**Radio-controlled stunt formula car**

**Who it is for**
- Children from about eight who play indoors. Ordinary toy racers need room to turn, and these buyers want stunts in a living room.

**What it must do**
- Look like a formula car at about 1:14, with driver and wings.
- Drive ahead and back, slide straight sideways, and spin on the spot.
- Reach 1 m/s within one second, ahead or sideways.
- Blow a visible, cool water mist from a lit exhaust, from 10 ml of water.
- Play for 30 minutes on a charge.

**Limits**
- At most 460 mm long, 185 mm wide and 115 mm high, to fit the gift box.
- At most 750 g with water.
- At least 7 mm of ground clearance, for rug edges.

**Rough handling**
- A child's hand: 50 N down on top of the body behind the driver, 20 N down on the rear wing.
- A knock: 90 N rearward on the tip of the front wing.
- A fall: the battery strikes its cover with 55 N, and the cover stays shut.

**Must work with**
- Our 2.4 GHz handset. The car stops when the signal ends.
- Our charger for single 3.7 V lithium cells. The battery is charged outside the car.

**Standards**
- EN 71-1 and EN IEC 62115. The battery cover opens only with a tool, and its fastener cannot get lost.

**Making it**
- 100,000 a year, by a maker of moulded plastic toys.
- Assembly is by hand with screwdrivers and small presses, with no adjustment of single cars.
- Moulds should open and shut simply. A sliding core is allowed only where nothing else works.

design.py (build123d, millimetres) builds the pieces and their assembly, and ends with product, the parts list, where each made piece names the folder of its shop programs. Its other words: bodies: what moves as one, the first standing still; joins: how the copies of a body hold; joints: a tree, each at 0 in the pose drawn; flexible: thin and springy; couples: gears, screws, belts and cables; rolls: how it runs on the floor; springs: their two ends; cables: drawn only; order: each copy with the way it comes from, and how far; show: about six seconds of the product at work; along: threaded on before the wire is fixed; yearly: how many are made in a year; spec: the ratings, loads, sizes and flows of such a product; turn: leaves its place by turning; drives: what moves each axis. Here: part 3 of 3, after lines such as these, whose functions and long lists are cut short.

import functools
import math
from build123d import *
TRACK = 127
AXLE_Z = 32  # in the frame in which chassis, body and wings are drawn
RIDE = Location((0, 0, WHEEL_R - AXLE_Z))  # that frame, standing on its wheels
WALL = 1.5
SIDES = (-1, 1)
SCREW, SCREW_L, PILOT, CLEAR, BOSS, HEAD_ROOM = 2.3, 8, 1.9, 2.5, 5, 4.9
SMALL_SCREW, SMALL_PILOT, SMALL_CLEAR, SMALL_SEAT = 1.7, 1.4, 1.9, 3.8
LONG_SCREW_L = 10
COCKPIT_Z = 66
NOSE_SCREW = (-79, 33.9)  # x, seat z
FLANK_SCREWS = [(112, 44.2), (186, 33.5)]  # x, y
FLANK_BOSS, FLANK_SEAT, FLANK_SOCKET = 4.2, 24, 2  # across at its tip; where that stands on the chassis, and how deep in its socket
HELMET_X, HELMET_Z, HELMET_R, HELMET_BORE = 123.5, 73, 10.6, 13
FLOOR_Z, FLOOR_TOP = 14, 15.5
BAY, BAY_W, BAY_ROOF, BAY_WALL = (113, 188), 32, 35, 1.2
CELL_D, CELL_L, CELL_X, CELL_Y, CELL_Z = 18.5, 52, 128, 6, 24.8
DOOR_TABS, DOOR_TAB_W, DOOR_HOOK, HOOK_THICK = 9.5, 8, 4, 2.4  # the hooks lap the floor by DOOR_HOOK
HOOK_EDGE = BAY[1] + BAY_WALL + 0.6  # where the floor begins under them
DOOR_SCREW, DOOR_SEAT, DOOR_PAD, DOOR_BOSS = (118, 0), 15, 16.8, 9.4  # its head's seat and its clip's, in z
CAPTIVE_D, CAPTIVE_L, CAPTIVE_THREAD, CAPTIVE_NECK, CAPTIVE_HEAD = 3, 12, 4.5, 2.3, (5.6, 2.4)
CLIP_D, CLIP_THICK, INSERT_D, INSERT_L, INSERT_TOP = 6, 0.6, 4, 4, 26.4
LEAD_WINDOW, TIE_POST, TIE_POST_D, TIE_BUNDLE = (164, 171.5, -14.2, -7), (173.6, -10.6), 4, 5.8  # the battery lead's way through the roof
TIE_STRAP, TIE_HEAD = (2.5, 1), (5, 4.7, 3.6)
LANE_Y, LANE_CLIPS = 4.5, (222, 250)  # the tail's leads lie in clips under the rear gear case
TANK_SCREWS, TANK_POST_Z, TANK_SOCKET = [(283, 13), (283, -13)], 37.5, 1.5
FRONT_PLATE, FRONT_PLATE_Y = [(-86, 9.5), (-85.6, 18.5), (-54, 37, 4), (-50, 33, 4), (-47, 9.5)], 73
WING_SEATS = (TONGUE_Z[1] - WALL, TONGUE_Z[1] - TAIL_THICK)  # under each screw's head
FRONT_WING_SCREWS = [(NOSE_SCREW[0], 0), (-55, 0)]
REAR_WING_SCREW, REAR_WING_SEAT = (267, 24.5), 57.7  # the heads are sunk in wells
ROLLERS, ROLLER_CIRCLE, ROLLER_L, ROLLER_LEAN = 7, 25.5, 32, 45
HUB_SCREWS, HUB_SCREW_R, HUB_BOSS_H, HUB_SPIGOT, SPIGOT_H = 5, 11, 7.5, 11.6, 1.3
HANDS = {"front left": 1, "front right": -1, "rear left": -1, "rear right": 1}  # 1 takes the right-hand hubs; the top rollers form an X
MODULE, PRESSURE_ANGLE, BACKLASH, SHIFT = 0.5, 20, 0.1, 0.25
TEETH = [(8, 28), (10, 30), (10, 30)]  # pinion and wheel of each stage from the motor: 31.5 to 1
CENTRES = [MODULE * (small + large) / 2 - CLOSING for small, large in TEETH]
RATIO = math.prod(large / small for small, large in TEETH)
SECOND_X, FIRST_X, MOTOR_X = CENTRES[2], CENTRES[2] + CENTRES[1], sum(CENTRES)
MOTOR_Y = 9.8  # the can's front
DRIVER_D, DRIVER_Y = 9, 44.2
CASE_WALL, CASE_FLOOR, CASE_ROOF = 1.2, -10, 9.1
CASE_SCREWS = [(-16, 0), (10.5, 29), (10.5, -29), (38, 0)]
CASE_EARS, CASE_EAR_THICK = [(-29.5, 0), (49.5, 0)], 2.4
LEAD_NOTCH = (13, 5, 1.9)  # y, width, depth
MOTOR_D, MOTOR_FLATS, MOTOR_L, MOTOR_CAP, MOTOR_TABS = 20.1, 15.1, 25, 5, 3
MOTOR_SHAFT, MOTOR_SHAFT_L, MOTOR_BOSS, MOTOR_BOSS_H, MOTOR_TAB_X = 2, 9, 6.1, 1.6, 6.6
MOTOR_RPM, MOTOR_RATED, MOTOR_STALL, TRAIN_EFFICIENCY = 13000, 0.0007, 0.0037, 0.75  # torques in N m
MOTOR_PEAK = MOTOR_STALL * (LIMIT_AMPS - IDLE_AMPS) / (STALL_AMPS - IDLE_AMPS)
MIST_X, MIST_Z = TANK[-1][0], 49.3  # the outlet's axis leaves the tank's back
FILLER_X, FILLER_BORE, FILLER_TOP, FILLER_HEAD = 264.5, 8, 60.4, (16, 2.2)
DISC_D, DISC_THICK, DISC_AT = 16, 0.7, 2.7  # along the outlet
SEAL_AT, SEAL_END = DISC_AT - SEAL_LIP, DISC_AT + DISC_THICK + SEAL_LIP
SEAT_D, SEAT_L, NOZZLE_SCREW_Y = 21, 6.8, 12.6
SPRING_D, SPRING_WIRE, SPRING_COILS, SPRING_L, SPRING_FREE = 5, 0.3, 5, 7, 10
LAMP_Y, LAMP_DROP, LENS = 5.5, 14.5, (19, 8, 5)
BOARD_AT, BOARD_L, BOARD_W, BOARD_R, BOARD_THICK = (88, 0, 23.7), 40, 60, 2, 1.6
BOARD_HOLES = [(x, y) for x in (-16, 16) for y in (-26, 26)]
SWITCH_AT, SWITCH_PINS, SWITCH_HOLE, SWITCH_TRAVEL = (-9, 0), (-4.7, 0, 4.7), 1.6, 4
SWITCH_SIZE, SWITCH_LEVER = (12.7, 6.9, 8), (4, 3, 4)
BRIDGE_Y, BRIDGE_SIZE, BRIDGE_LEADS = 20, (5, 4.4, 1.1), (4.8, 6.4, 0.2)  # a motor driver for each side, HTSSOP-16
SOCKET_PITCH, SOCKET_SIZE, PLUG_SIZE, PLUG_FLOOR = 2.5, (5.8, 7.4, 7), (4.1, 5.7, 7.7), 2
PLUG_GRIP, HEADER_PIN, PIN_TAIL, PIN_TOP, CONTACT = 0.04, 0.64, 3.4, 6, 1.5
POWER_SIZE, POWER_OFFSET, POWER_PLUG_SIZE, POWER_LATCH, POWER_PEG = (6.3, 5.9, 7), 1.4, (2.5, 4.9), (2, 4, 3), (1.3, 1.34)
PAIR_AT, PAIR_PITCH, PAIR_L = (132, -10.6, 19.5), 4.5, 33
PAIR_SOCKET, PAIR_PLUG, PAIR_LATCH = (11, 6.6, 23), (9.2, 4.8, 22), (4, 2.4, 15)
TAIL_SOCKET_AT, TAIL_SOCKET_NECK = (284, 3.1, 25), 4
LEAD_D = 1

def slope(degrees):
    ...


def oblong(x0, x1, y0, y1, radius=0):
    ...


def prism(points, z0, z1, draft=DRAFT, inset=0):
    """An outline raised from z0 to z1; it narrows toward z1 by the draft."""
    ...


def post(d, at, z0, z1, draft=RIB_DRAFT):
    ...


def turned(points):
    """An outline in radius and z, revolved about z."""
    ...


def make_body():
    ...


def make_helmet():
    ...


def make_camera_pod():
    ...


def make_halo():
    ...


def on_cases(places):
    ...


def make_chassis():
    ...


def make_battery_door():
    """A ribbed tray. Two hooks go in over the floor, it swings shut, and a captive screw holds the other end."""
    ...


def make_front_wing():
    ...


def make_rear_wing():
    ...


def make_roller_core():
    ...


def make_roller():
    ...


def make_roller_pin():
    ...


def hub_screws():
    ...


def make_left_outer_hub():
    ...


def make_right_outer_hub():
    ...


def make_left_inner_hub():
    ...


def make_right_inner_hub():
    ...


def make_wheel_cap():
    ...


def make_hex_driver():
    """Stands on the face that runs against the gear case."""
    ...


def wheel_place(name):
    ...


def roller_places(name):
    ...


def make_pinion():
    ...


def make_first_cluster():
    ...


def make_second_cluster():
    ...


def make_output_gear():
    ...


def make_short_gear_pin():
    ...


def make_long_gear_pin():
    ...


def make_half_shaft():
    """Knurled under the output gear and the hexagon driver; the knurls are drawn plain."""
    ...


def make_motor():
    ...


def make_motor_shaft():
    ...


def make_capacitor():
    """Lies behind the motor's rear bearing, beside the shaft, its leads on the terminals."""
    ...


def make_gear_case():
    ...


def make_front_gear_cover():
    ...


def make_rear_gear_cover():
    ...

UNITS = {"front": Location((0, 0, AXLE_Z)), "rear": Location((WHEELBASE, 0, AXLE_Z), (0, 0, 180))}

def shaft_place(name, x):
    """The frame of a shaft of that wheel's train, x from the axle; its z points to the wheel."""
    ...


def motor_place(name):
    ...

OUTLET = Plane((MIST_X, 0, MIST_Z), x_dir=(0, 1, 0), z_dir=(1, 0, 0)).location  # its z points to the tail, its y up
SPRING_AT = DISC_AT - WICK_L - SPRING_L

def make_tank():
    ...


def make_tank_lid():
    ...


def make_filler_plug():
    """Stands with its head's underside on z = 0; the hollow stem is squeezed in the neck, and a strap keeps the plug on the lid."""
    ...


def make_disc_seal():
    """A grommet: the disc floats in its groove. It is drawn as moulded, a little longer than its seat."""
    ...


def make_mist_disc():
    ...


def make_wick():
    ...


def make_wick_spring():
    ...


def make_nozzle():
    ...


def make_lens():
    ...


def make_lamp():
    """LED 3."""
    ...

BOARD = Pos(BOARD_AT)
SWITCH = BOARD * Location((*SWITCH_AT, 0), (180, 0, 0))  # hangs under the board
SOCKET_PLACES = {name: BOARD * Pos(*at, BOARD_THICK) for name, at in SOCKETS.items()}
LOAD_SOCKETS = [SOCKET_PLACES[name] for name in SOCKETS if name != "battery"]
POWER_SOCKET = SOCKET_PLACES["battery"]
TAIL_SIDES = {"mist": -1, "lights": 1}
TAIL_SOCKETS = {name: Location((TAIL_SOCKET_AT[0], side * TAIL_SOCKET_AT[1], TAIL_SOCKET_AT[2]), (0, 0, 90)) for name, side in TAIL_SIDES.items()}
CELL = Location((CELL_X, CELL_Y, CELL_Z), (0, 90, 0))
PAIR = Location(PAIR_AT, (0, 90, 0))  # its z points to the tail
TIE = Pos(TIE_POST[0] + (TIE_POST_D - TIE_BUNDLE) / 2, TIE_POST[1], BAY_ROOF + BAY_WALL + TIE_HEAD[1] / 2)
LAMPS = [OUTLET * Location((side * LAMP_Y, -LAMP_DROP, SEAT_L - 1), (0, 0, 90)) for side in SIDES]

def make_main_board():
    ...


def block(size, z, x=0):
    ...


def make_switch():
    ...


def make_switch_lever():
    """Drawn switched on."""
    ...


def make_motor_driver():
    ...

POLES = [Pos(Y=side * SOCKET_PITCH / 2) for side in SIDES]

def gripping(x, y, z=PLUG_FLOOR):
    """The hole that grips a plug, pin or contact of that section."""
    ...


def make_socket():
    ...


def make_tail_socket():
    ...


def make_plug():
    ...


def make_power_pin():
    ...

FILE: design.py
def make_power_contact():
    """Crimped on its lead; its sleeve grips the header's pin."""
    with BuildPart() as contact:
        add(block((CONTACT, CONTACT, PLUG_SIZE[2]), PLUG_FLOOR))
        add(gripping(HEADER_PIN, HEADER_PIN, 0), mode=Mode.SUBTRACT)
    return contact.part


def make_power_socket():
    thick, wide, x = POWER_LATCH
    with BuildPart() as socket:
        add([block(POWER_SIZE, 0, POWER_OFFSET), post(POWER_PEG[0] - 0.2, (POWER_PEG[1], 0), 0, -2.5, 0)])
        add([gripping(*POWER_PLUG_SIZE), block((thick + 0.2, wide + 0.2, PLUG_SIZE[2]), PLUG_FLOOR, x)], mode=Mode.SUBTRACT)
        add([pole * gripping(HEADER_PIN, HEADER_PIN, 0) for pole in POLES], mode=Mode.SUBTRACT)
    return socket.part


def make_power_plug():
    thick, wide, x = POWER_LATCH
    head = PLUG_FLOOR + PLUG_SIZE[2] - POWER_SIZE[2] - 0.2
    with BuildPart() as plug:
        add([block((*POWER_PLUG_SIZE, PLUG_SIZE[2]), PLUG_FLOOR), block((*POWER_SIZE[:2], head), POWER_SIZE[2] + 0.2, POWER_OFFSET), block((thick, wide, PLUG_SIZE[2] - 1), PLUG_FLOOR + 1, x)])
        add([pole * gripping(CONTACT, CONTACT) for pole in POLES], mode=Mode.SUBTRACT)
    return plug.part


def make_battery_socket():
    """On the car's lead; the plug's latch hooks over the catch on its side."""
    (wide, thick, long), mouth = PAIR_SOCKET, PAIR_L - PAIR_PLUG[2]
    with BuildPart() as socket:
        add([block(PAIR_SOCKET, 0), Pos(Y=thick / 2) * block((PAIR_LATCH[0] - 1, 1.4, 2), long - 3)])
        add(block((PAIR_PLUG[0] - PLUG_GRIP, PAIR_PLUG[1] - PLUG_GRIP, long), mouth), mode=Mode.SUBTRACT)
    return socket.part


def make_battery_plug():
    """On the cell's lead, with a grip and a thumb latch."""
    (wide, thick, long), (latch, proud, reach) = PAIR_SOCKET, PAIR_LATCH
    with BuildPart() as plug:
        add([block(PAIR_PLUG, PAIR_L - PAIR_PLUG[2]), block((wide, thick, PAIR_L - long - 0.2), long + 0.2)])
        add([Pos(Y=thick / 2 + proud - 0.7) * block((latch, 1.4, reach), PAIR_L - reach - 1), Pos(Y=thick / 2) * block((latch, proud, 1.6), long + 1.5)])
    return plug.part


def make_cable_tie():
    (wide, thick), r = TIE_STRAP, TIE_BUNDLE / 2
    with BuildPart() as tie:
        Cylinder(r + thick, wide)
        with Locations((0, r + TIE_HEAD[2] / 2)):
            Box(TIE_HEAD[0], TIE_HEAD[2], TIE_HEAD[1])
        Cylinder(r, wide, mode=Mode.SUBTRACT)
    return tie.part


def make_cell():
    with BuildPart() as cell:
        add(post(CELL_D, (0, 0), 0, CELL_L, 0))
        fillet(cell.edges().filter_by(GeomType.CIRCLE), 0.8)
    return cell.part


def make_screw(d, length):
    """Pan-head tapping screw with a cross recess."""
    head, high = round(1.9 * d, 1) / 2, 0.83 * d
    with BuildPart() as screw:
        add(turned([(0, -length), (0.1 * d, -length), (d / 2, 0.8 * d - length), (d / 2, 0), (head, 0), (head, 0.48 * d), (0.65 * head, high), (0, high)]))
        add([prism(oblong(-a * d, a * d, -b * d, b * d), high, 0.4 * d, 6) for a, b in ((0.48, 0.1), (0.1, 0.48))], mode=Mode.SUBTRACT)
    return screw.part


def make_door_screw():
    (head, high), r, neck = CAPTIVE_HEAD, CAPTIVE_D / 2, CAPTIVE_THREAD - CAPTIVE_L
    with BuildPart() as screw:
        add(turned([(0, -CAPTIVE_L), (r - 0.35, -CAPTIVE_L), (r, 0.35 - CAPTIVE_L), (r, neck), (CAPTIVE_NECK / 2, neck), (CAPTIVE_NECK / 2, 0), (head / 2, 0), (head / 2, 0.45 * high), (0.29 * head, high), (0, high)]))
        add([prism(oblong(-a, a, -b, b), high, 0.9, 6) for a, b in ((1.4, 0.3), (0.3, 1.4))], mode=Mode.SUBTRACT)
    return screw.part


def make_door_clip():
    """DIN 6799 2.3."""
    with BuildPart() as clip:
        add(post(CLIP_D, (0, 0), 0, CLIP_THICK, 0))
        add([post(CAPTIVE_NECK, (0, 0), 0, CLIP_THICK, 0), prism(oblong(0, CLIP_D, -0.97, 0.97), 0, CLIP_THICK, 0)], mode=Mode.SUBTRACT)
    return clip.part


def make_door_insert():
    """INSERT M3x4."""
    with BuildPart() as insert:
        add(post(INSERT_D, (0, 0), 0, -INSERT_L, 0))
        add(post(CAPTIVE_D, (0, 0), 0, -INSERT_L, 0), mode=Mode.SUBTRACT)
    return insert.part


def from_above(at, z):
    return Pos(*at, z)


def from_below(at, z):
    return Location((*at, z), (180, 0, 0))


def lead(points, colour, d=LEAD_D, bend=4):
    """A lead on the frame through those corners, each rounded."""
    at = [(RIDE * Pos(p)).position for p in points]
    through = [(at[0], at[1] - at[0])]
    for a, p, b in zip(at, at[1:], at[2:]):
        before, after = (p - a).normalized(), (b - p).normalized()
        reach = bend * slope(before.get_angle(after) / 2)
        through += [(p - before * reach, before), (p + after * reach, after)]
    through.append((at[-1], at[-1] - at[-2]))
    return {"d": d, "finish": f"{colour} plastic", "through": [["frame", [round(v, 2) for v in p], [round(v, 3) for v in way.normalized()]] for p, way in through]}


def spot(place, *at):
    return tuple((place * Pos(*at)).position)


def into_plug(place, pole, high=7):
    """The last corner and the end of a lead that drops into a plug."""
    top = PLUG_FLOOR + PLUG_SIZE[2]
    return [spot(place, 0, pole * SOCKET_PITCH / 2, z) for z in (top + high, top)]


def motor_leads(name):
    """From the motor's terminals along the case's end wall, out through its notch, and over to the board."""
    end, side = name.split()
    way = -1 if side == "left" else 1
    y = way if end == "front" else -way
    terminal = MOTOR_Y + MOTOR_L + MOTOR_TABS - 0.6
    leads = []
    for pole, colour in ((-1, "black"), (1, "red")):
        x, out = 41.7 + 0.6 * pole, LEAD_NOTCH[0] + 0.6 * pole
        start = [(MOTOR_X + MOTOR_TAB_X + 0.2, y * terminal, 0), (x, y * terminal, -0.9)] if pole > 0 else [(MOTOR_X - MOTOR_TAB_X, y * terminal, -1), (MOTOR_X - MOTOR_TAB_X, y * terminal, -6.2), (x, y * terminal, -6.2), (x, y * 24, -0.95)]
        inside = [spot(UNITS[end], *p) for p in [*start, (x, y * out, -0.95), (51, y * out, -0.95)]]
        drop = into_plug(SOCKET_PLACES[name], way * pole)
        over = [(inside[-1][0] + (9 if end == "front" else -4), drop[0][1], drop[0][2])]
        leads.append(lead(inside + over + drop, colour))
    return leads


def extension_lead(name, pole, colour):
    """From its socket in the tail, through the clips under the rear gear case and along the battery bay to the board."""
    side, low = TAIL_SIDES[name], FLOOR_TOP + 1.8 + 0.5 * pole
    x, y, z = spot(TAIL_SOCKETS[name], 0, pole * SOCKET_PITCH / 2, -TAIL_SOCKET_NECK)
    near, far = side * LANE_Y, side * (22.5 + 0.6 * pole)
    drop = into_plug(SOCKET_PLACES[name], pole, 14 + 0.6 * pole)
    return lead([(x, y, z), (x, y, low), (279.2, y, low), (276.5, near, low), (214, near, low), (199, far, low), (140, far, low), (118, far, drop[0][2]), *drop], colour, 0.8, 2.5)


def tail_lead(start, name, pole, colour):
    """From the mist unit to its plug, in a loop that lets the unit be plugged in before it is seated."""
    drop = into_plug(TAIL_SOCKETS[name], pole, 4.5 + 0.5 * pole)
    x, y = 289.6 - 0.5 * pole, drop[0][1]
    return lead([*start, (x, y, start[-1][2]), (x, y, drop[0][2]), *drop], colour, 0.8, 2.4)


def battery_leads(pole, colour):
    """The cell's lead to its plug; the car's lead from the socket, folded along the bay so that the pair can be drawn 40 out of it, and through the roof to the board."""
    x, y, z = PAIR_AT
    z, turn, up, lane = z + pole * PAIR_PITCH / 2, BAY[1] - 1.7, BAY_ROOF - 3.8, y + 0.75 * pole
    level, rise, tied = CELL_Z - 1.6 + 0.85 * pole, 46.5, TIE_POST[0] - TIE_POST_D / 2 - 0.85
    cell = [(CELL_X + CELL_L, CELL_Y, level), (turn, CELL_Y, level), (turn, y, level), (turn - 8, y, level), (x + PAIR_L + 4, y, z), (x + PAIR_L, y, z)]
    drop = into_plug(POWER_SOCKET, pole, rise - BOARD_AT[2] - BOARD_THICK - PLUG_FLOOR - PLUG_SIZE[2])
    car = [(x, y, z), (x - 6.2, lane, z), (x - 6.2, lane, up), (tied, lane, up), (tied, lane, rise), *drop]
    return [lead(points, colour, 1.5, 4.5) for points in (cell, car)]


def cables():
    leads = [each for name in HANDS for each in motor_leads(name)]
    for pole, colour in ((-1, "black"), (1, "red")):
        y, lamp_z, low = 0.5 * pole, MIST_Z - LAMP_DROP + 1.25 * pole, 27 + 0.5 * pole
        disc_x, lamp_x = MIST_X + (SEAL_END + SEAT_L) / 2, MIST_X + SEAT_L - 5
        leads += [*battery_leads(pole, colour), extension_lead("mist", pole, "white"), extension_lead("lights", pole, colour)]
        leads.append(tail_lead([(MIST_X + DISC_AT + DISC_THICK, y, MIST_Z - 3.2), (disc_x, y, MIST_Z - 5.6), (disc_x, y, low)], "mist", pole, "white"))
        leads.append(tail_lead([(lamp_x, LAMP_Y, lamp_z), (lamp_x, LAMP_Y + 6 + y, lamp_z), (lamp_x, LAMP_Y + 6 + y, low)], "lights", pole, colour))
        leads.append(lead([(lamp_x, -LAMP_Y, lamp_z), (lamp_x - 2.6, -LAMP_Y + 2.6, lamp_z), (lamp_x - 2.6, LAMP_Y - 3.2, lamp_z), (lamp_x + 0.4, LAMP_Y - 0.6, lamp_z)], colour, 0.8, 2.4))
    return leads


# ---------------------------------------------------------------- the car

WHEELS = list(HANDS)
TRAINS = [(name, RIDE * wheel_place(name)) for name in WHEELS]
FLIP = Rot(X=180)
OUTWARD = {name: [0, -1 if name.endswith("left") else 1, 0] for name in WHEELS}
BODY_SCREWS = [from_above((NOSE_SCREW[0], 0), NOSE_SCREW[1]), *(from_below((x, side * y), FLANK_SEAT - WALL) for x, y in FLANK_SCREWS for side in SIDES)]

if __name__ == "__main__":
    roller, core, roller_pin, cap, driver, half_shaft = make_roller(), make_roller_core(), make_roller_pin(), make_wheel_cap(), make_hex_driver(), make_half_shaft()
    hubs = {-1: (make_left_outer_hub(), make_left_inner_hub()), 1: (make_right_outer_hub(), make_right_inner_hub())}
    case, motor, motor_shaft, capacitor = make_gear_case(), make_motor(), make_motor_shaft(), make_capacitor()
    pinion, first, second, output = make_pinion(), make_first_cluster(), make_second_cluster(), make_output_gear()
    short_pin, long_pin, lamp = make_short_gear_pin(), make_long_gear_pin(), make_lamp()
    socket, tail_socket, plug = make_socket(), make_tail_socket(), make_plug()
    power_pin, power_contact = make_power_pin(), make_power_contact()
    screw, long, small = make_screw(SCREW, SCREW_L), make_screw(SCREW, LONG_SCREW_L), make_screw(SMALL_SCREW, 6)
    assembly = Compound(children=[
        RIDE * make_chassis(),  # Chassis-1
        RIDE * make_body(),  # Body-1
        RIDE * make_halo(),  # Halo-1
        RIDE * Pos(HELMET_X, 0, HELMET_Z) * make_helmet(),  # Helmet-1
        RIDE * make_camera_pod(),  # Camera pod-1
        RIDE * make_front_wing(),  # Front wing-1
        RIDE * make_rear_wing(),  # Rear wing-1
        *[RIDE * place * case for place in UNITS.values()],  # Gear case
        RIDE * UNITS["front"] * make_front_gear_cover(),  # Front gear cover-1
        RIDE * UNITS["rear"] * make_rear_gear_cover(),  # Rear gear cover-1
        *[RIDE * motor_place(name) * motor for name in WHEELS],  # Motor
        *[RIDE * motor_place(name) * motor_shaft for name in WHEELS],  # Motor shaft
        *[RIDE * motor_place(name) * capacitor for name in WHEELS],  # Capacitor
        *[RIDE * shaft_place(name, MOTOR_X) * pinion for name in WHEELS],  # Pinion
        *[RIDE * shaft_place(name, FIRST_X) * first for name in WHEELS],  # First cluster
        *[RIDE * shaft_place(name, SECOND_X) * second for name in WHEELS],  # Second cluster
        *[RIDE * shaft_place(name, 0) * output for name in WHEELS],  # Output gear
        *[RIDE * shaft_place(name, 0) * half_shaft for name in WHEELS],  # Half shaft
        *[RIDE * shaft_place(name, FIRST_X) * short_pin for name in WHEELS[::2]],  # Short gear pin
        *[RIDE * shaft_place(name, SECOND_X) * long_pin for name in WHEELS[::2]],  # Long gear pin
        *[place * Pos(Z=DRIVER_Y - TRACK / 2) * driver for _, place in TRAINS],  # Hex driver
        *[place * hubs[1][0] for name, place in TRAINS if HANDS[name] > 0],  # Right outer hub
        *[place * FLIP * hubs[1][1] for name, place in TRAINS if HANDS[name] > 0],  # Right inner hub
        *[place * hubs[-1][0] for name, place in TRAINS if HANDS[name] < 0],  # Left outer hub
        *[place * FLIP * hubs[-1][1] for name, place in TRAINS if HANDS[name] < 0],  # Left inner hub
        *[place * cap for _, place in TRAINS],  # Wheel cap
        *[RIDE * place * roller for name in WHEELS for place in roller_places(name)],  # Roller
        *[RIDE * place * core for name in WHEELS for place in roller_places(name)],  # Roller core
        *[RIDE * place * roller_pin for name in WHEELS for place in roller_places(name)],  # Roller pin
        RIDE * make_tank(),  # Tank-1
        RIDE * make_tank_lid(),  # Tank lid-1
        RIDE * Pos(FILLER_X, 0, FILLER_TOP) * make_filler_plug(),  # Filler plug-1
        RIDE * OUTLET * Pos(Z=SPRING_AT) * make_wick_spring(),  # Wick spring-1
        RIDE * OUTLET * make_wick(),  # Wick-1
        RIDE * OUTLET * make_disc_seal(),  # Disc seal-1
        RIDE * OUTLET * make_mist_disc(),  # Mist disc-1
        RIDE * OUTLET * make_nozzle(),  # Nozzle-1
        RIDE * OUTLET * make_lens(),  # Lens-1
        *[RIDE * place * lamp for place in LAMPS],  # Lamp
        RIDE * BOARD * make_main_board(),  # Main board-1
        *[RIDE * BOARD * Pos(0, side * BRIDGE_Y, BOARD_THICK) * make_motor_driver() for side in SIDES],  # Motor driver
        RIDE * SWITCH * make_switch(),  # Switch-1
        RIDE * SWITCH * make_switch_lever(),  # Switch lever-1
        *[RIDE * place * socket for place in LOAD_SOCKETS],  # Socket
        *[RIDE * place * tail_socket for place in TAIL_SOCKETS.values()],  # Tail socket
        *[RIDE * place * plug for place in [*LOAD_SOCKETS, *TAIL_SOCKETS.values()]],  # Plug
        RIDE * POWER_SOCKET * make_power_socket(),  # Power socket-1
        RIDE * POWER_SOCKET * make_power_plug(),  # Power plug-1
        *[RIDE * POWER_SOCKET * pole * power_pin for pole in POLES],  # Power pin
        *[RIDE * POWER_SOCKET * pole * power_contact for pole in POLES],  # Power contact
        RIDE * TIE * make_cable_tie(),  # Cable tie-1
        RIDE * PAIR * make_battery_socket(),  # Battery socket-1
        RIDE * PAIR * make_battery_plug(),  # Battery plug-1
        RIDE * CELL * make_cell(),  # Cell-1
        RIDE * make_battery_door(),  # Battery door-1
        *[place * from_below(at, -WALL) * screw for _, place in TRAINS for at in hub_screws()],  # Hub screw
        *[place * Pos(Z=WALL) * long for _, place in TRAINS],  # Wheel screw
        *[RIDE * place * from_below(at, -WALL) * screw for place in UNITS.values() for at in CASE_SCREWS],  # Case screw
        *[RIDE * from_above(at, AXLE_Z + CASE_FLOOR + CASE_EAR_THICK) * screw for at in on_cases(CASE_EARS)],  # Mounting screw
        *[RIDE * BOARD * from_above(at, BOARD_THICK) * screw for at in BOARD_HOLES],  # Board screw
        *[RIDE * from_below(at, TANK_POST_Z - WALL) * screw for at in TANK_SCREWS],  # Tank screw
        *[RIDE * OUTLET * from_above((side * NOZZLE_SCREW_Y, 0), SEAT_L + WALL) * screw for side in SIDES],  # Nozzle screw

        *[RIDE * from_below(at, z) * long for at, z in zip(FRONT_WING_SCREWS, WING_SEATS)],  # Front wing screw
        *[RIDE * from_above((REAR_WING_SCREW[0], side * REAR_WING_SCREW[1]), REAR_WING_SEAT) * screw for side in SIDES],  # Rear wing screw
        RIDE * from_below((HELMET_X, 0), COCKPIT_Z - WALL) * screw,  # Helmet screw-1
        RIDE * from_below(DOOR_SCREW, DOOR_SEAT) * make_door_screw(),  # Door screw-1
        RIDE * from_above(DOOR_SCREW, DOOR_PAD) * make_door_clip(),  # Door clip-1
        RIDE * from_above(DOOR_SCREW, INSERT_TOP) * make_door_insert(),  # Door insert-1
        *[RIDE * place * small for place in BODY_SCREWS],  # Body screw
    ])

UP, DOWN, BACK = [0, 0, 1], [0, 0, -1], [1, 0, 0]
BLACK = "#17171a plastic"
MOTOR = "small brushed DC motor 130, 3.7 V, 13000 rpm, knurled shaft, with 100 nF capacitor and leads soldered on"
POWER_HEADER = "Molex Nano-Fit power header 105309, 2 pins, 2.5 pitch, 6.5 A"
POWER_RECEPTACLE = "Molex Nano-Fit power plug 105307 with contacts, 2 pins, 6.5 A"


def made(names, material, finish):
    return {name: {"folder": name.lower().replace(" ", "_"), "material": material, "finish": finish} for name in names}


def bought(name, material, finish, grams):
    return {"bought": name, "material": material, "finish": finish, "grams": grams}


def copies(piece, count, first=1):
    return [f"{piece}-{k}" for k in range(first, first + count)]


def put(what, way=None, travel=30):
    return {"put": what if isinstance(what, list) else [what], **({"from": list(way), "travel": travel} if way else {})}


def hinge(name, on, place, axis):
    return {"name": name, "type": "hinge", "on": on, "moves": name, "at": list((RIDE * place).position), "axis": list(axis)}


bodies, joints, couples, drives, joins, wheel_steps, train_steps = {"frame": ["Chassis-1"], "switch": ["Switch lever-1"]}, [], [], [], [], [], {}
for k, name in enumerate(WHEELS):
    n, out, inward = k + 1, OUTWARD[name], [-v for v in OUTWARD[name]]
    hand, of_hand = "Right" if HANDS[name] > 0 else "Left", 1 + k // 2
    outer, inner = f"{hand} outer hub-{of_hand}", f"{hand} inner hub-{of_hand}"
    rollers, pins, hub_screw_copies = copies("Roller", ROLLERS, 1 + ROLLERS * k), copies("Roller pin", ROLLERS, 1 + ROLLERS * k), copies("Hub screw", HUB_SCREWS, 1 + HUB_SCREWS * k)
    cores = copies("Roller core", ROLLERS, 1 + ROLLERS * k)
    axes = [place.z_axis.direction for place in roller_places(name)]
    bodies[name] = [outer, inner, *pins, *hub_screw_copies, *(f"{piece}-{n}" for piece in ("Wheel cap", "Wheel screw", "Hex driver", "Half shaft", "Output gear"))]
    bodies |= {f"{name} second": [f"Second cluster-{n}"], f"{name} first": [f"First cluster-{n}"], f"{name} rotor": [f"Motor shaft-{n}", f"Pinion-{n}"]}
    bodies |= {f"{name} roller {j}": list(pair) for j, pair in enumerate(zip(rollers, cores), 1)}
    joints.append(hinge(name, "frame", wheel_place(name), (0, -1, 0)))  # positive drives forward
    joints += [hinge(f"{name} {part}", "frame", shaft_place(name, x) * Pos(Z=y), (0, -1, 0)) for part, x, y in (("second", SECOND_X, 6), ("first", FIRST_X, 4), ("rotor", MOTOR_X, MOTOR_Y))]
    joints += [hinge(f"{name} roller {j}", name, place, axis) for j, (place, axis) in enumerate(zip(roller_places(name), axes), 1)]
    for follows, drive, pair, (small_teeth, large_teeth) in zip(("rotor", "first", "second"), (" first", " second", ""), (("Pinion", "First cluster"), ("First cluster", "Second cluster"), ("Second cluster", "Output gear")), TEETH):
        couples.insert(0, {"follows": f"{name} {follows}", "drive": name + drive, "ratio": -large_teeth / small_teeth, "between": [f"{piece}-{n}" for piece in pair]})
    drives.append({"joint": name, "by": [f"Motor-{n}", f"Motor shaft-{n}"], "rated": round(MOTOR_RATED * RATIO * TRAIN_EFFICIENCY, 3), "peak": round(MOTOR_PEAK * RATIO * TRAIN_EFFICIENCY, 3), "speed": round(6 * MOTOR_RPM / RATIO)})
    joins += [[f"{a}-{n}", f"{b}-{n}", how] for a, b, how in (("Pinion", "Motor shaft", "press"), ("Output gear", "Half shaft", "press"), ("Hex driver", "Half shaft", "press"), ("Capacitor", "Motor", "solder"))]
    joins += [[tread, hard, "overmould"] for tread, hard in zip(rollers, cores)]
    train_steps[name] = [
        {"group": f"{name} motor", "steps": [put([f"Motor-{n}", f"Motor shaft-{n}", f"Capacitor-{n}"]), put(f"Pinion-{n}", inward, 10)]},
        {"group": f"{name} shaft", "steps": [put(f"Half shaft-{n}"), put(f"Output gear-{n}", inward, 12), put(f"Hex driver-{n}", out, 15)]}]
    wheel_steps += [
        *({"group": tread.lower(), "steps": [put(hard), put(tread, axis, 40)]} for hard, tread, axis in zip(cores, rollers, axes)),  # in the mould
        {"group": f"{name} wheel", "steps": [put(inner), put(pins, out, 30), *(put(f"@{tread.lower()}", axis, 45) for tread, axis in zip(rollers, axes)), put(outer, out, 40), put(hub_screw_copies, inward, 30)]},
        put(f"@{name} wheel", out, 30), put(f"Wheel cap-{n}", out, 25), put(f"Wheel screw-{n}", out, 35)]
joints.append({"name": "switch", "type": "slide", "on": "frame", "moves": "switch", "at": list(spot(RIDE * SWITCH, 0, 0, SWITCH_SIZE[2] / 2)), "axis": BACK, "range": [0, SWITCH_TRAVEL]})


def rolled_in(group, end, stage, start=10):
    """The wheel of that stage drops beside its pinion, comes into mesh so many degrees above it, and rolls down into its seat."""
    (small, large), pinion = TEETH[stage], RIDE * UNITS[end] * Pos(X=sum(CENTRES[stage:]))
    toward = lambda degrees, far: Vector(spot(pinion * Rot(Y=degrees), -far, 0, 0))
    return {"put": [f"@{group}"], "turn": {"at": list(toward(start / 2, MODULE * small / 2)), "axis": list(pinion.y_axis.direction), "angle": start * (small + large) / large},
            "path": [list(toward(start, 3 * MODULE) - pinion.position), [0, 0, 25]]}


def axle_unit(end, k):
    """The trains go into the case one shaft at a time, from the motors to the axle."""
    pair = [(name, WHEELS.index(name) + 1) for name in WHEELS if name.startswith(end)]
    steps = [put(f"Gear case-{k}")]
    for name, _ in pair:
        steps += [train_steps[name][0], put(f"@{name} motor", UP, 25)]
    for stage, (wire, gear) in enumerate((("Short gear pin", "First cluster"), ("Long gear pin", "Second cluster"))):
        group = f"{end} {gear.lower()}s"
        steps += [{"group": group, "steps": [put(f"{wire}-{k}"), *(put(f"{gear}-{n}", OUTWARD[name], 20) for name, n in pair)]}, rolled_in(group, end, stage)]
    for name, _ in pair:
        steps += [train_steps[name][1], rolled_in(f"{name} shaft", end, 2)]
    return [{"group": f"{end} unit", "steps": [*steps, put(f"{end.title()} gear cover-1", UP, 25), put(copies("Case screw", 4, 4 * k - 3), DOWN, 20)]},
            put(f"@{end} unit", UP, 50), put(copies("Mounting screw", 2, 2 * k - 1), UP, 40)]


DOOR_SWING = 10  # degrees that it opens on its hooks before it is drawn out
DOOR_DRAW = list(spot(Rot(Y=-DOOR_SWING), -DOOR_HOOK - 0.4, 0, 0))

# Supply: one protected 18500 cell, 3.7 V, 1.2 Ah, 6 A for seconds and at most 2.4 A on average; it is charged outside the car. It reaches the board by
#   a flying EL plug (10 A), a 20 AWG pair that is tied to the bay's roof, the power plug (6.5 A) and a self-resetting fuse that holds 3 A. The slide
#   switch works the board's main transistor, and cuts everything; there is no other stop button.
# Rail VM, 3.7 V, 5.9 A at most: two DRV8833 drive the motors by 26 AWG pairs and Sockets 1 to 4. They limit each to 1.33 A, stalled or reversed at
#   speed, brake it by shorting it, and shut down when hot or under 2.6 V. Each motor has a self-resetting fuse that holds 0.5 A and trips at 1 A.
#   A transistor and a tapped coil, 25 and 800 uH, give the mist disc 90 V peak to peak at 110 kHz (0.5 A, one second on and one off; Socket 5, Tail socket 1), and a transistor
#   lights the two white lamps (30 mA; Socket 6, Tail socket 2).
# Rail 2.5 V, 30 mA, from a regulator behind a diode and 100 uF: the radio controller, which stops the motors when the signal ends. There are no encoders or sensors.
product = {
    "name": "Radio-controlled formula stunt car with mecanum wheels",
    "yearly": 100000,
    "pieces": {
        **made(["Body"], "ABS", "#f2d500 plastic"),
        **made(["Chassis", "Halo", "Helmet", "Camera pod", "Front wing", "Rear wing", "Gear case", "Front gear cover", "Rear gear cover", "Right outer hub", "Right inner hub", "Left outer hub", "Left inner hub",
                "Wheel cap", "Tank", "Tank lid", "Nozzle", "Battery door"], "ABS", BLACK),
        **made(["Roller"], "TPE", "#f5d428 plastic"),
        **made(["Roller core"], "acetal (POM)", BLACK),
        **made(["Pinion", "Second cluster", "Hex driver"], "acetal (POM)", "white plastic"),
        **made(["First cluster", "Output gear"], "PA6", "#e8e0c8 plastic"),
        **made(["Short gear pin", "Long gear pin"], "cold-heading steel C10C", "nickel"),
        **made(["Roller pin", "Half shaft"], "bolt steel 23MnB4", "nickel"),  # hardened and tempered
        **made(["Filler plug"], "silicone", "black rubber"),
        **made(["Disc seal"], "silicone", "white rubber"),
        **made(["Lens"], "PS", "clear"),
        **made(["Wick spring"], "stainless steel 304", "stainless steel"),
        **made(["Main board"], "FR4", "green plastic"),
        "Motor": bought(MOTOR, "steel", "zinc steel", 16.6),
        "Motor shaft": bought(MOTOR, "steel", "steel", 0.27),
        "Capacitor": bought(MOTOR, "ceramic", "orange plastic", 0.1),
        "Cell": bought("lithium-ion cell 18500, 3.7 V, 1200 mAh, sleeved, with protection board, thermistor and leads", "steel", "blue plastic", 33),
        "Switch": bought("slide switch SPDT, 12.7 x 6.9, 4 mm travel, lever 4", "zinc steel", "zinc steel", 1.54),
        "Switch lever": bought("slide switch SPDT, 12.7 x 6.9, 4 mm travel, lever 4", "pom", "black plastic", 0.3),
        "Motor driver": bought("dual H-bridge motor driver DRV8833PWPR, 2.7 to 10.8 V, 1.5 A a bridge, with current limit and thermal shutdown", "epoxy", "black plastic", 0.06),
        "Socket": bought("JST XH header B2B-XH-A, 2 pins, 2.5 pitch, 3 A", "PA6", "white plastic", 0.25),
        "Plug": bought("JST XH plug XHP-2 with contacts, 2.5 pitch, 3 A", "PA6", "white plastic", 0.2),
        "Tail socket": bought("XH wire socket with pins, 2.5 pitch, 3 A", "PA6", "white plastic", 0.3),
        "Battery socket": bought("EL-2P wire socket with pins, 4.5 pitch, 10 A", "PA6", "white plastic", 1.3),
        "Battery plug": bought("EL-2P wire plug with contacts, 4.5 pitch, 10 A", "PA6", "white plastic", 1.1),
        "Cable tie": {**bought("cable tie 2.5 x 100, nylon, 80 N", "pa66", "natural white nylon", 0.3), "flexible": True},
        "Power socket": bought(POWER_HEADER, "PA6", "black plastic", 0.3),
        "Power plug": bought(POWER_RECEPTACLE, "PA6", "black plastic", 0.25),
        "Power pin": bought(POWER_HEADER, "brass", "tin", 0.03),
        "Power contact": bought(POWER_RECEPTACLE, "brass", "tin", 0.05),
        "Mist disc": bought("perforated piezo atomiser disc, 16 mm, 110 kHz, 3 nF, 1.5 W, with leads soldered on", "stainless steel", "stainless steel", 0.6),
        "Wick": bought("cotton wick rod 6 x 17", "felt", "white felt", 0.1),
        "Lamp": {"bought": "LED 3", "finish": "clear"},  # white, bought as a wired pair with leads soldered on
        **{f"{name} screw": {"bought": "TAPPING 2.3x8"} for name in ("Hub", "Case", "Board", "Nozzle", "Mounting", "Tank", "Helmet")},
        "Front wing screw": {"bought": "TAPPING 2.3x10"},
        "Door screw": {**bought("captive pan-head screw M3x12, cross recess, necked to 2.3", "steel", "zinc steel", 0.85),
                       "threads": [{"male": True, "d": CAPTIVE_D, "pitch": 0.5, "from": [0, 0, CAPTIVE_THREAD - CAPTIVE_L], "to": [0, 0, -CAPTIVE_L]}]},
        "Door clip": {"bought": "DIN6799 2.3"},
        "Door insert": {"bought": "INSERT M3x4"},
        "Rear wing screw": {"bought": "TAPPING 2.3x8", "finish": "blackened steel"},
        "Wheel screw": {"bought": "TAPPING 2.3x10", "finish": "blackened steel"},
        "Body screw": {"bought": "TAPPING 1.7x6", "finish": "blackened steel"},
    },
    "bodies": bodies,
    "joins": [
        *joins,
        ["Halo-1", "Body-1", "glue"], ["Camera pod-1", "Body-1", "glue"],
        ["Tank lid-1", "Tank-1", "weld"],  # ultrasonic
        ["Filler plug-1", "Tank lid-1", "press"],
        ["Lens-1", "Nozzle-1", "glue"],
        *([copy, "Nozzle-1", "glue"] for copy in copies("Lamp", 2)),
        *([copy, "Main board-1", "solder"] for copy in ["Switch-1", "Power socket-1", *copies("Motor driver", 2), *copies("Socket", 6)]),
        ["Door insert-1", "Chassis-1", "press"], ["Cable tie-1", "Chassis-1", "tie"],
        *([copy, "Chassis-1", "press"] for copy in copies("Tail socket", 2)),
        *([a, b, "press"] for a, b in zip([*copies("Plug", 8), "Power plug-1", "Battery plug-1"], [*copies("Socket", 6), *copies("Tail socket", 2), "Power socket-1", "Battery socket-1"])),
        *([f"Power {metal}-{k}", f"Power {housing}-1", "press"] for k in (1, 2) for metal, housing in (("pin", "socket"), ("contact", "plug"))),
    ],
    "joints": joints,
    "couples": couples,
    "drives": drives,
    "rolls": {"along": [-1, 0, 0], "wheels": [[name, *copies("Roller", ROLLERS, 1 + ROLLERS * k)] for k, name in enumerate(WHEELS)]},
    "springs": [{"copy": "Wick spring-1", "from": ["frame", list(spot(RIDE * OUTLET, 0, 0, SPRING_AT))], "to": ["frame", list(spot(RIDE * OUTLET, 0, 0, SPRING_AT + SPRING_L))]}],
    "cables": cables(),
    "order": [
        # The two extension leads go into their holder and clips before the rear axle covers them
        put("Chassis-1"), put("Door insert-1", UP, 20), put(copies("Tail socket", 2), UP, 20),
        *axle_unit("front", 1), *axle_unit("rear", 2),
        {"group": "board", "steps": [put("Main board-1"), put(copies("Motor driver", 2), UP, 10), put(["Switch-1", "Switch lever-1"], DOWN, 10), put(copies("Socket", 6), UP, 10), put(["Power socket-1", *copies("Power pin", 2)], UP, 10)]},
        put("@board", UP, 40), put(copies("Board screw", 4), UP, 30), put(copies("Plug", 6), UP, 15), put(["Power plug-1", *copies("Power contact", 2)], UP, 15), put("Cable tie-1", UP, 15),
        {"group": "mist unit", "steps": [
            put("Tank-1"), put("Tank lid-1", UP, 15), put("Wick spring-1", BACK, 35), put("Wick-1", BACK, 25),
            {"group": "disc", "steps": [put("Mist disc-1"), put("Disc seal-1", BACK, 10)]}, put("@disc", BACK, 10),
            {"group": "nozzle", "steps": [put("Nozzle-1"), put(copies("Lamp", 2), [-1, 0, 0], 10), put("Lens-1", BACK, 15)]},
            put("@nozzle", BACK, 15), put(copies("Nozzle screw", 2), BACK, 20)]},
        put(copies("Plug", 2, 7), UP, 15), put("@mist unit", UP, 30), put(copies("Tank screw", 2), DOWN, 35),
        {"group": "body", "steps": [put("Body-1"), put("Helmet-1", UP, 30), put("Helmet screw-1", DOWN, 50), put("Halo-1", UP, 35), put("Camera pod-1", UP, 15)]},
        put("@body", UP, 60), *(put(copy, place.z_axis.direction, 20) for copy, place in zip(copies("Body screw", 5), BODY_SCREWS)),
        put("Front wing-1", DOWN, 25), put(copies("Front wing screw", 2), DOWN, 15),
        put("Rear wing-1", UP, 30), put(copies("Rear wing screw", 2), UP, 40), put("Filler plug-1", UP, 35),
        *wheel_steps,
        {"group": "battery plugs", "steps": [put("Battery socket-1"), put("Battery plug-1", BACK, 20)]}, put("@battery plugs", DOWN, 30), put("Cell-1", DOWN, 30),
        {"group": "door", "steps": [put("Battery door-1"), put("Door screw-1", DOWN, 20), put("Door clip-1", [-1, 0, 0], 10)]},
        {"put": ["@door"], "turn": {"at": list(spot(RIDE, HOOK_EDGE, 0, FLOOR_TOP)), "axis": [0, -1, 0], "angle": DOOR_SWING}, "path": [DOOR_DRAW, [0, 0, -15]]},  # the screw stands back on its neck until the door is shut
    ],
    "show": [
        {"move": {"roll": 300}, "seconds": 1.8},
        {"light": True, "seconds": 0.6},
        {"light": True, "move": {"roll": -150}, "seconds": 2.2},
        {"light": True, "move": {"roll": 0}, "seconds": 1.2},
    ],
    "spec": {"size": [410, 165, None], "grams": 570, "volts": 3.7, "run_hours": 0.5, "loads": [
        {"on": "Body-1", "newtons": 50, "way": DOWN, "at": [168, 0, 91]}, {"on": "Rear wing-1", "newtons": 20, "way": DOWN, "at": [302, 0, 82]},
        {"on": "Battery door-1", "newtons": 55, "way": DOWN, "at": [CELL_X + CELL_L / 2, CELL_Y, 15]}, {"on": "Front wing-1", "newtons": 90, "way": BACK, "at": [-85, FRONT_PLATE_Y, 18]}]},
}
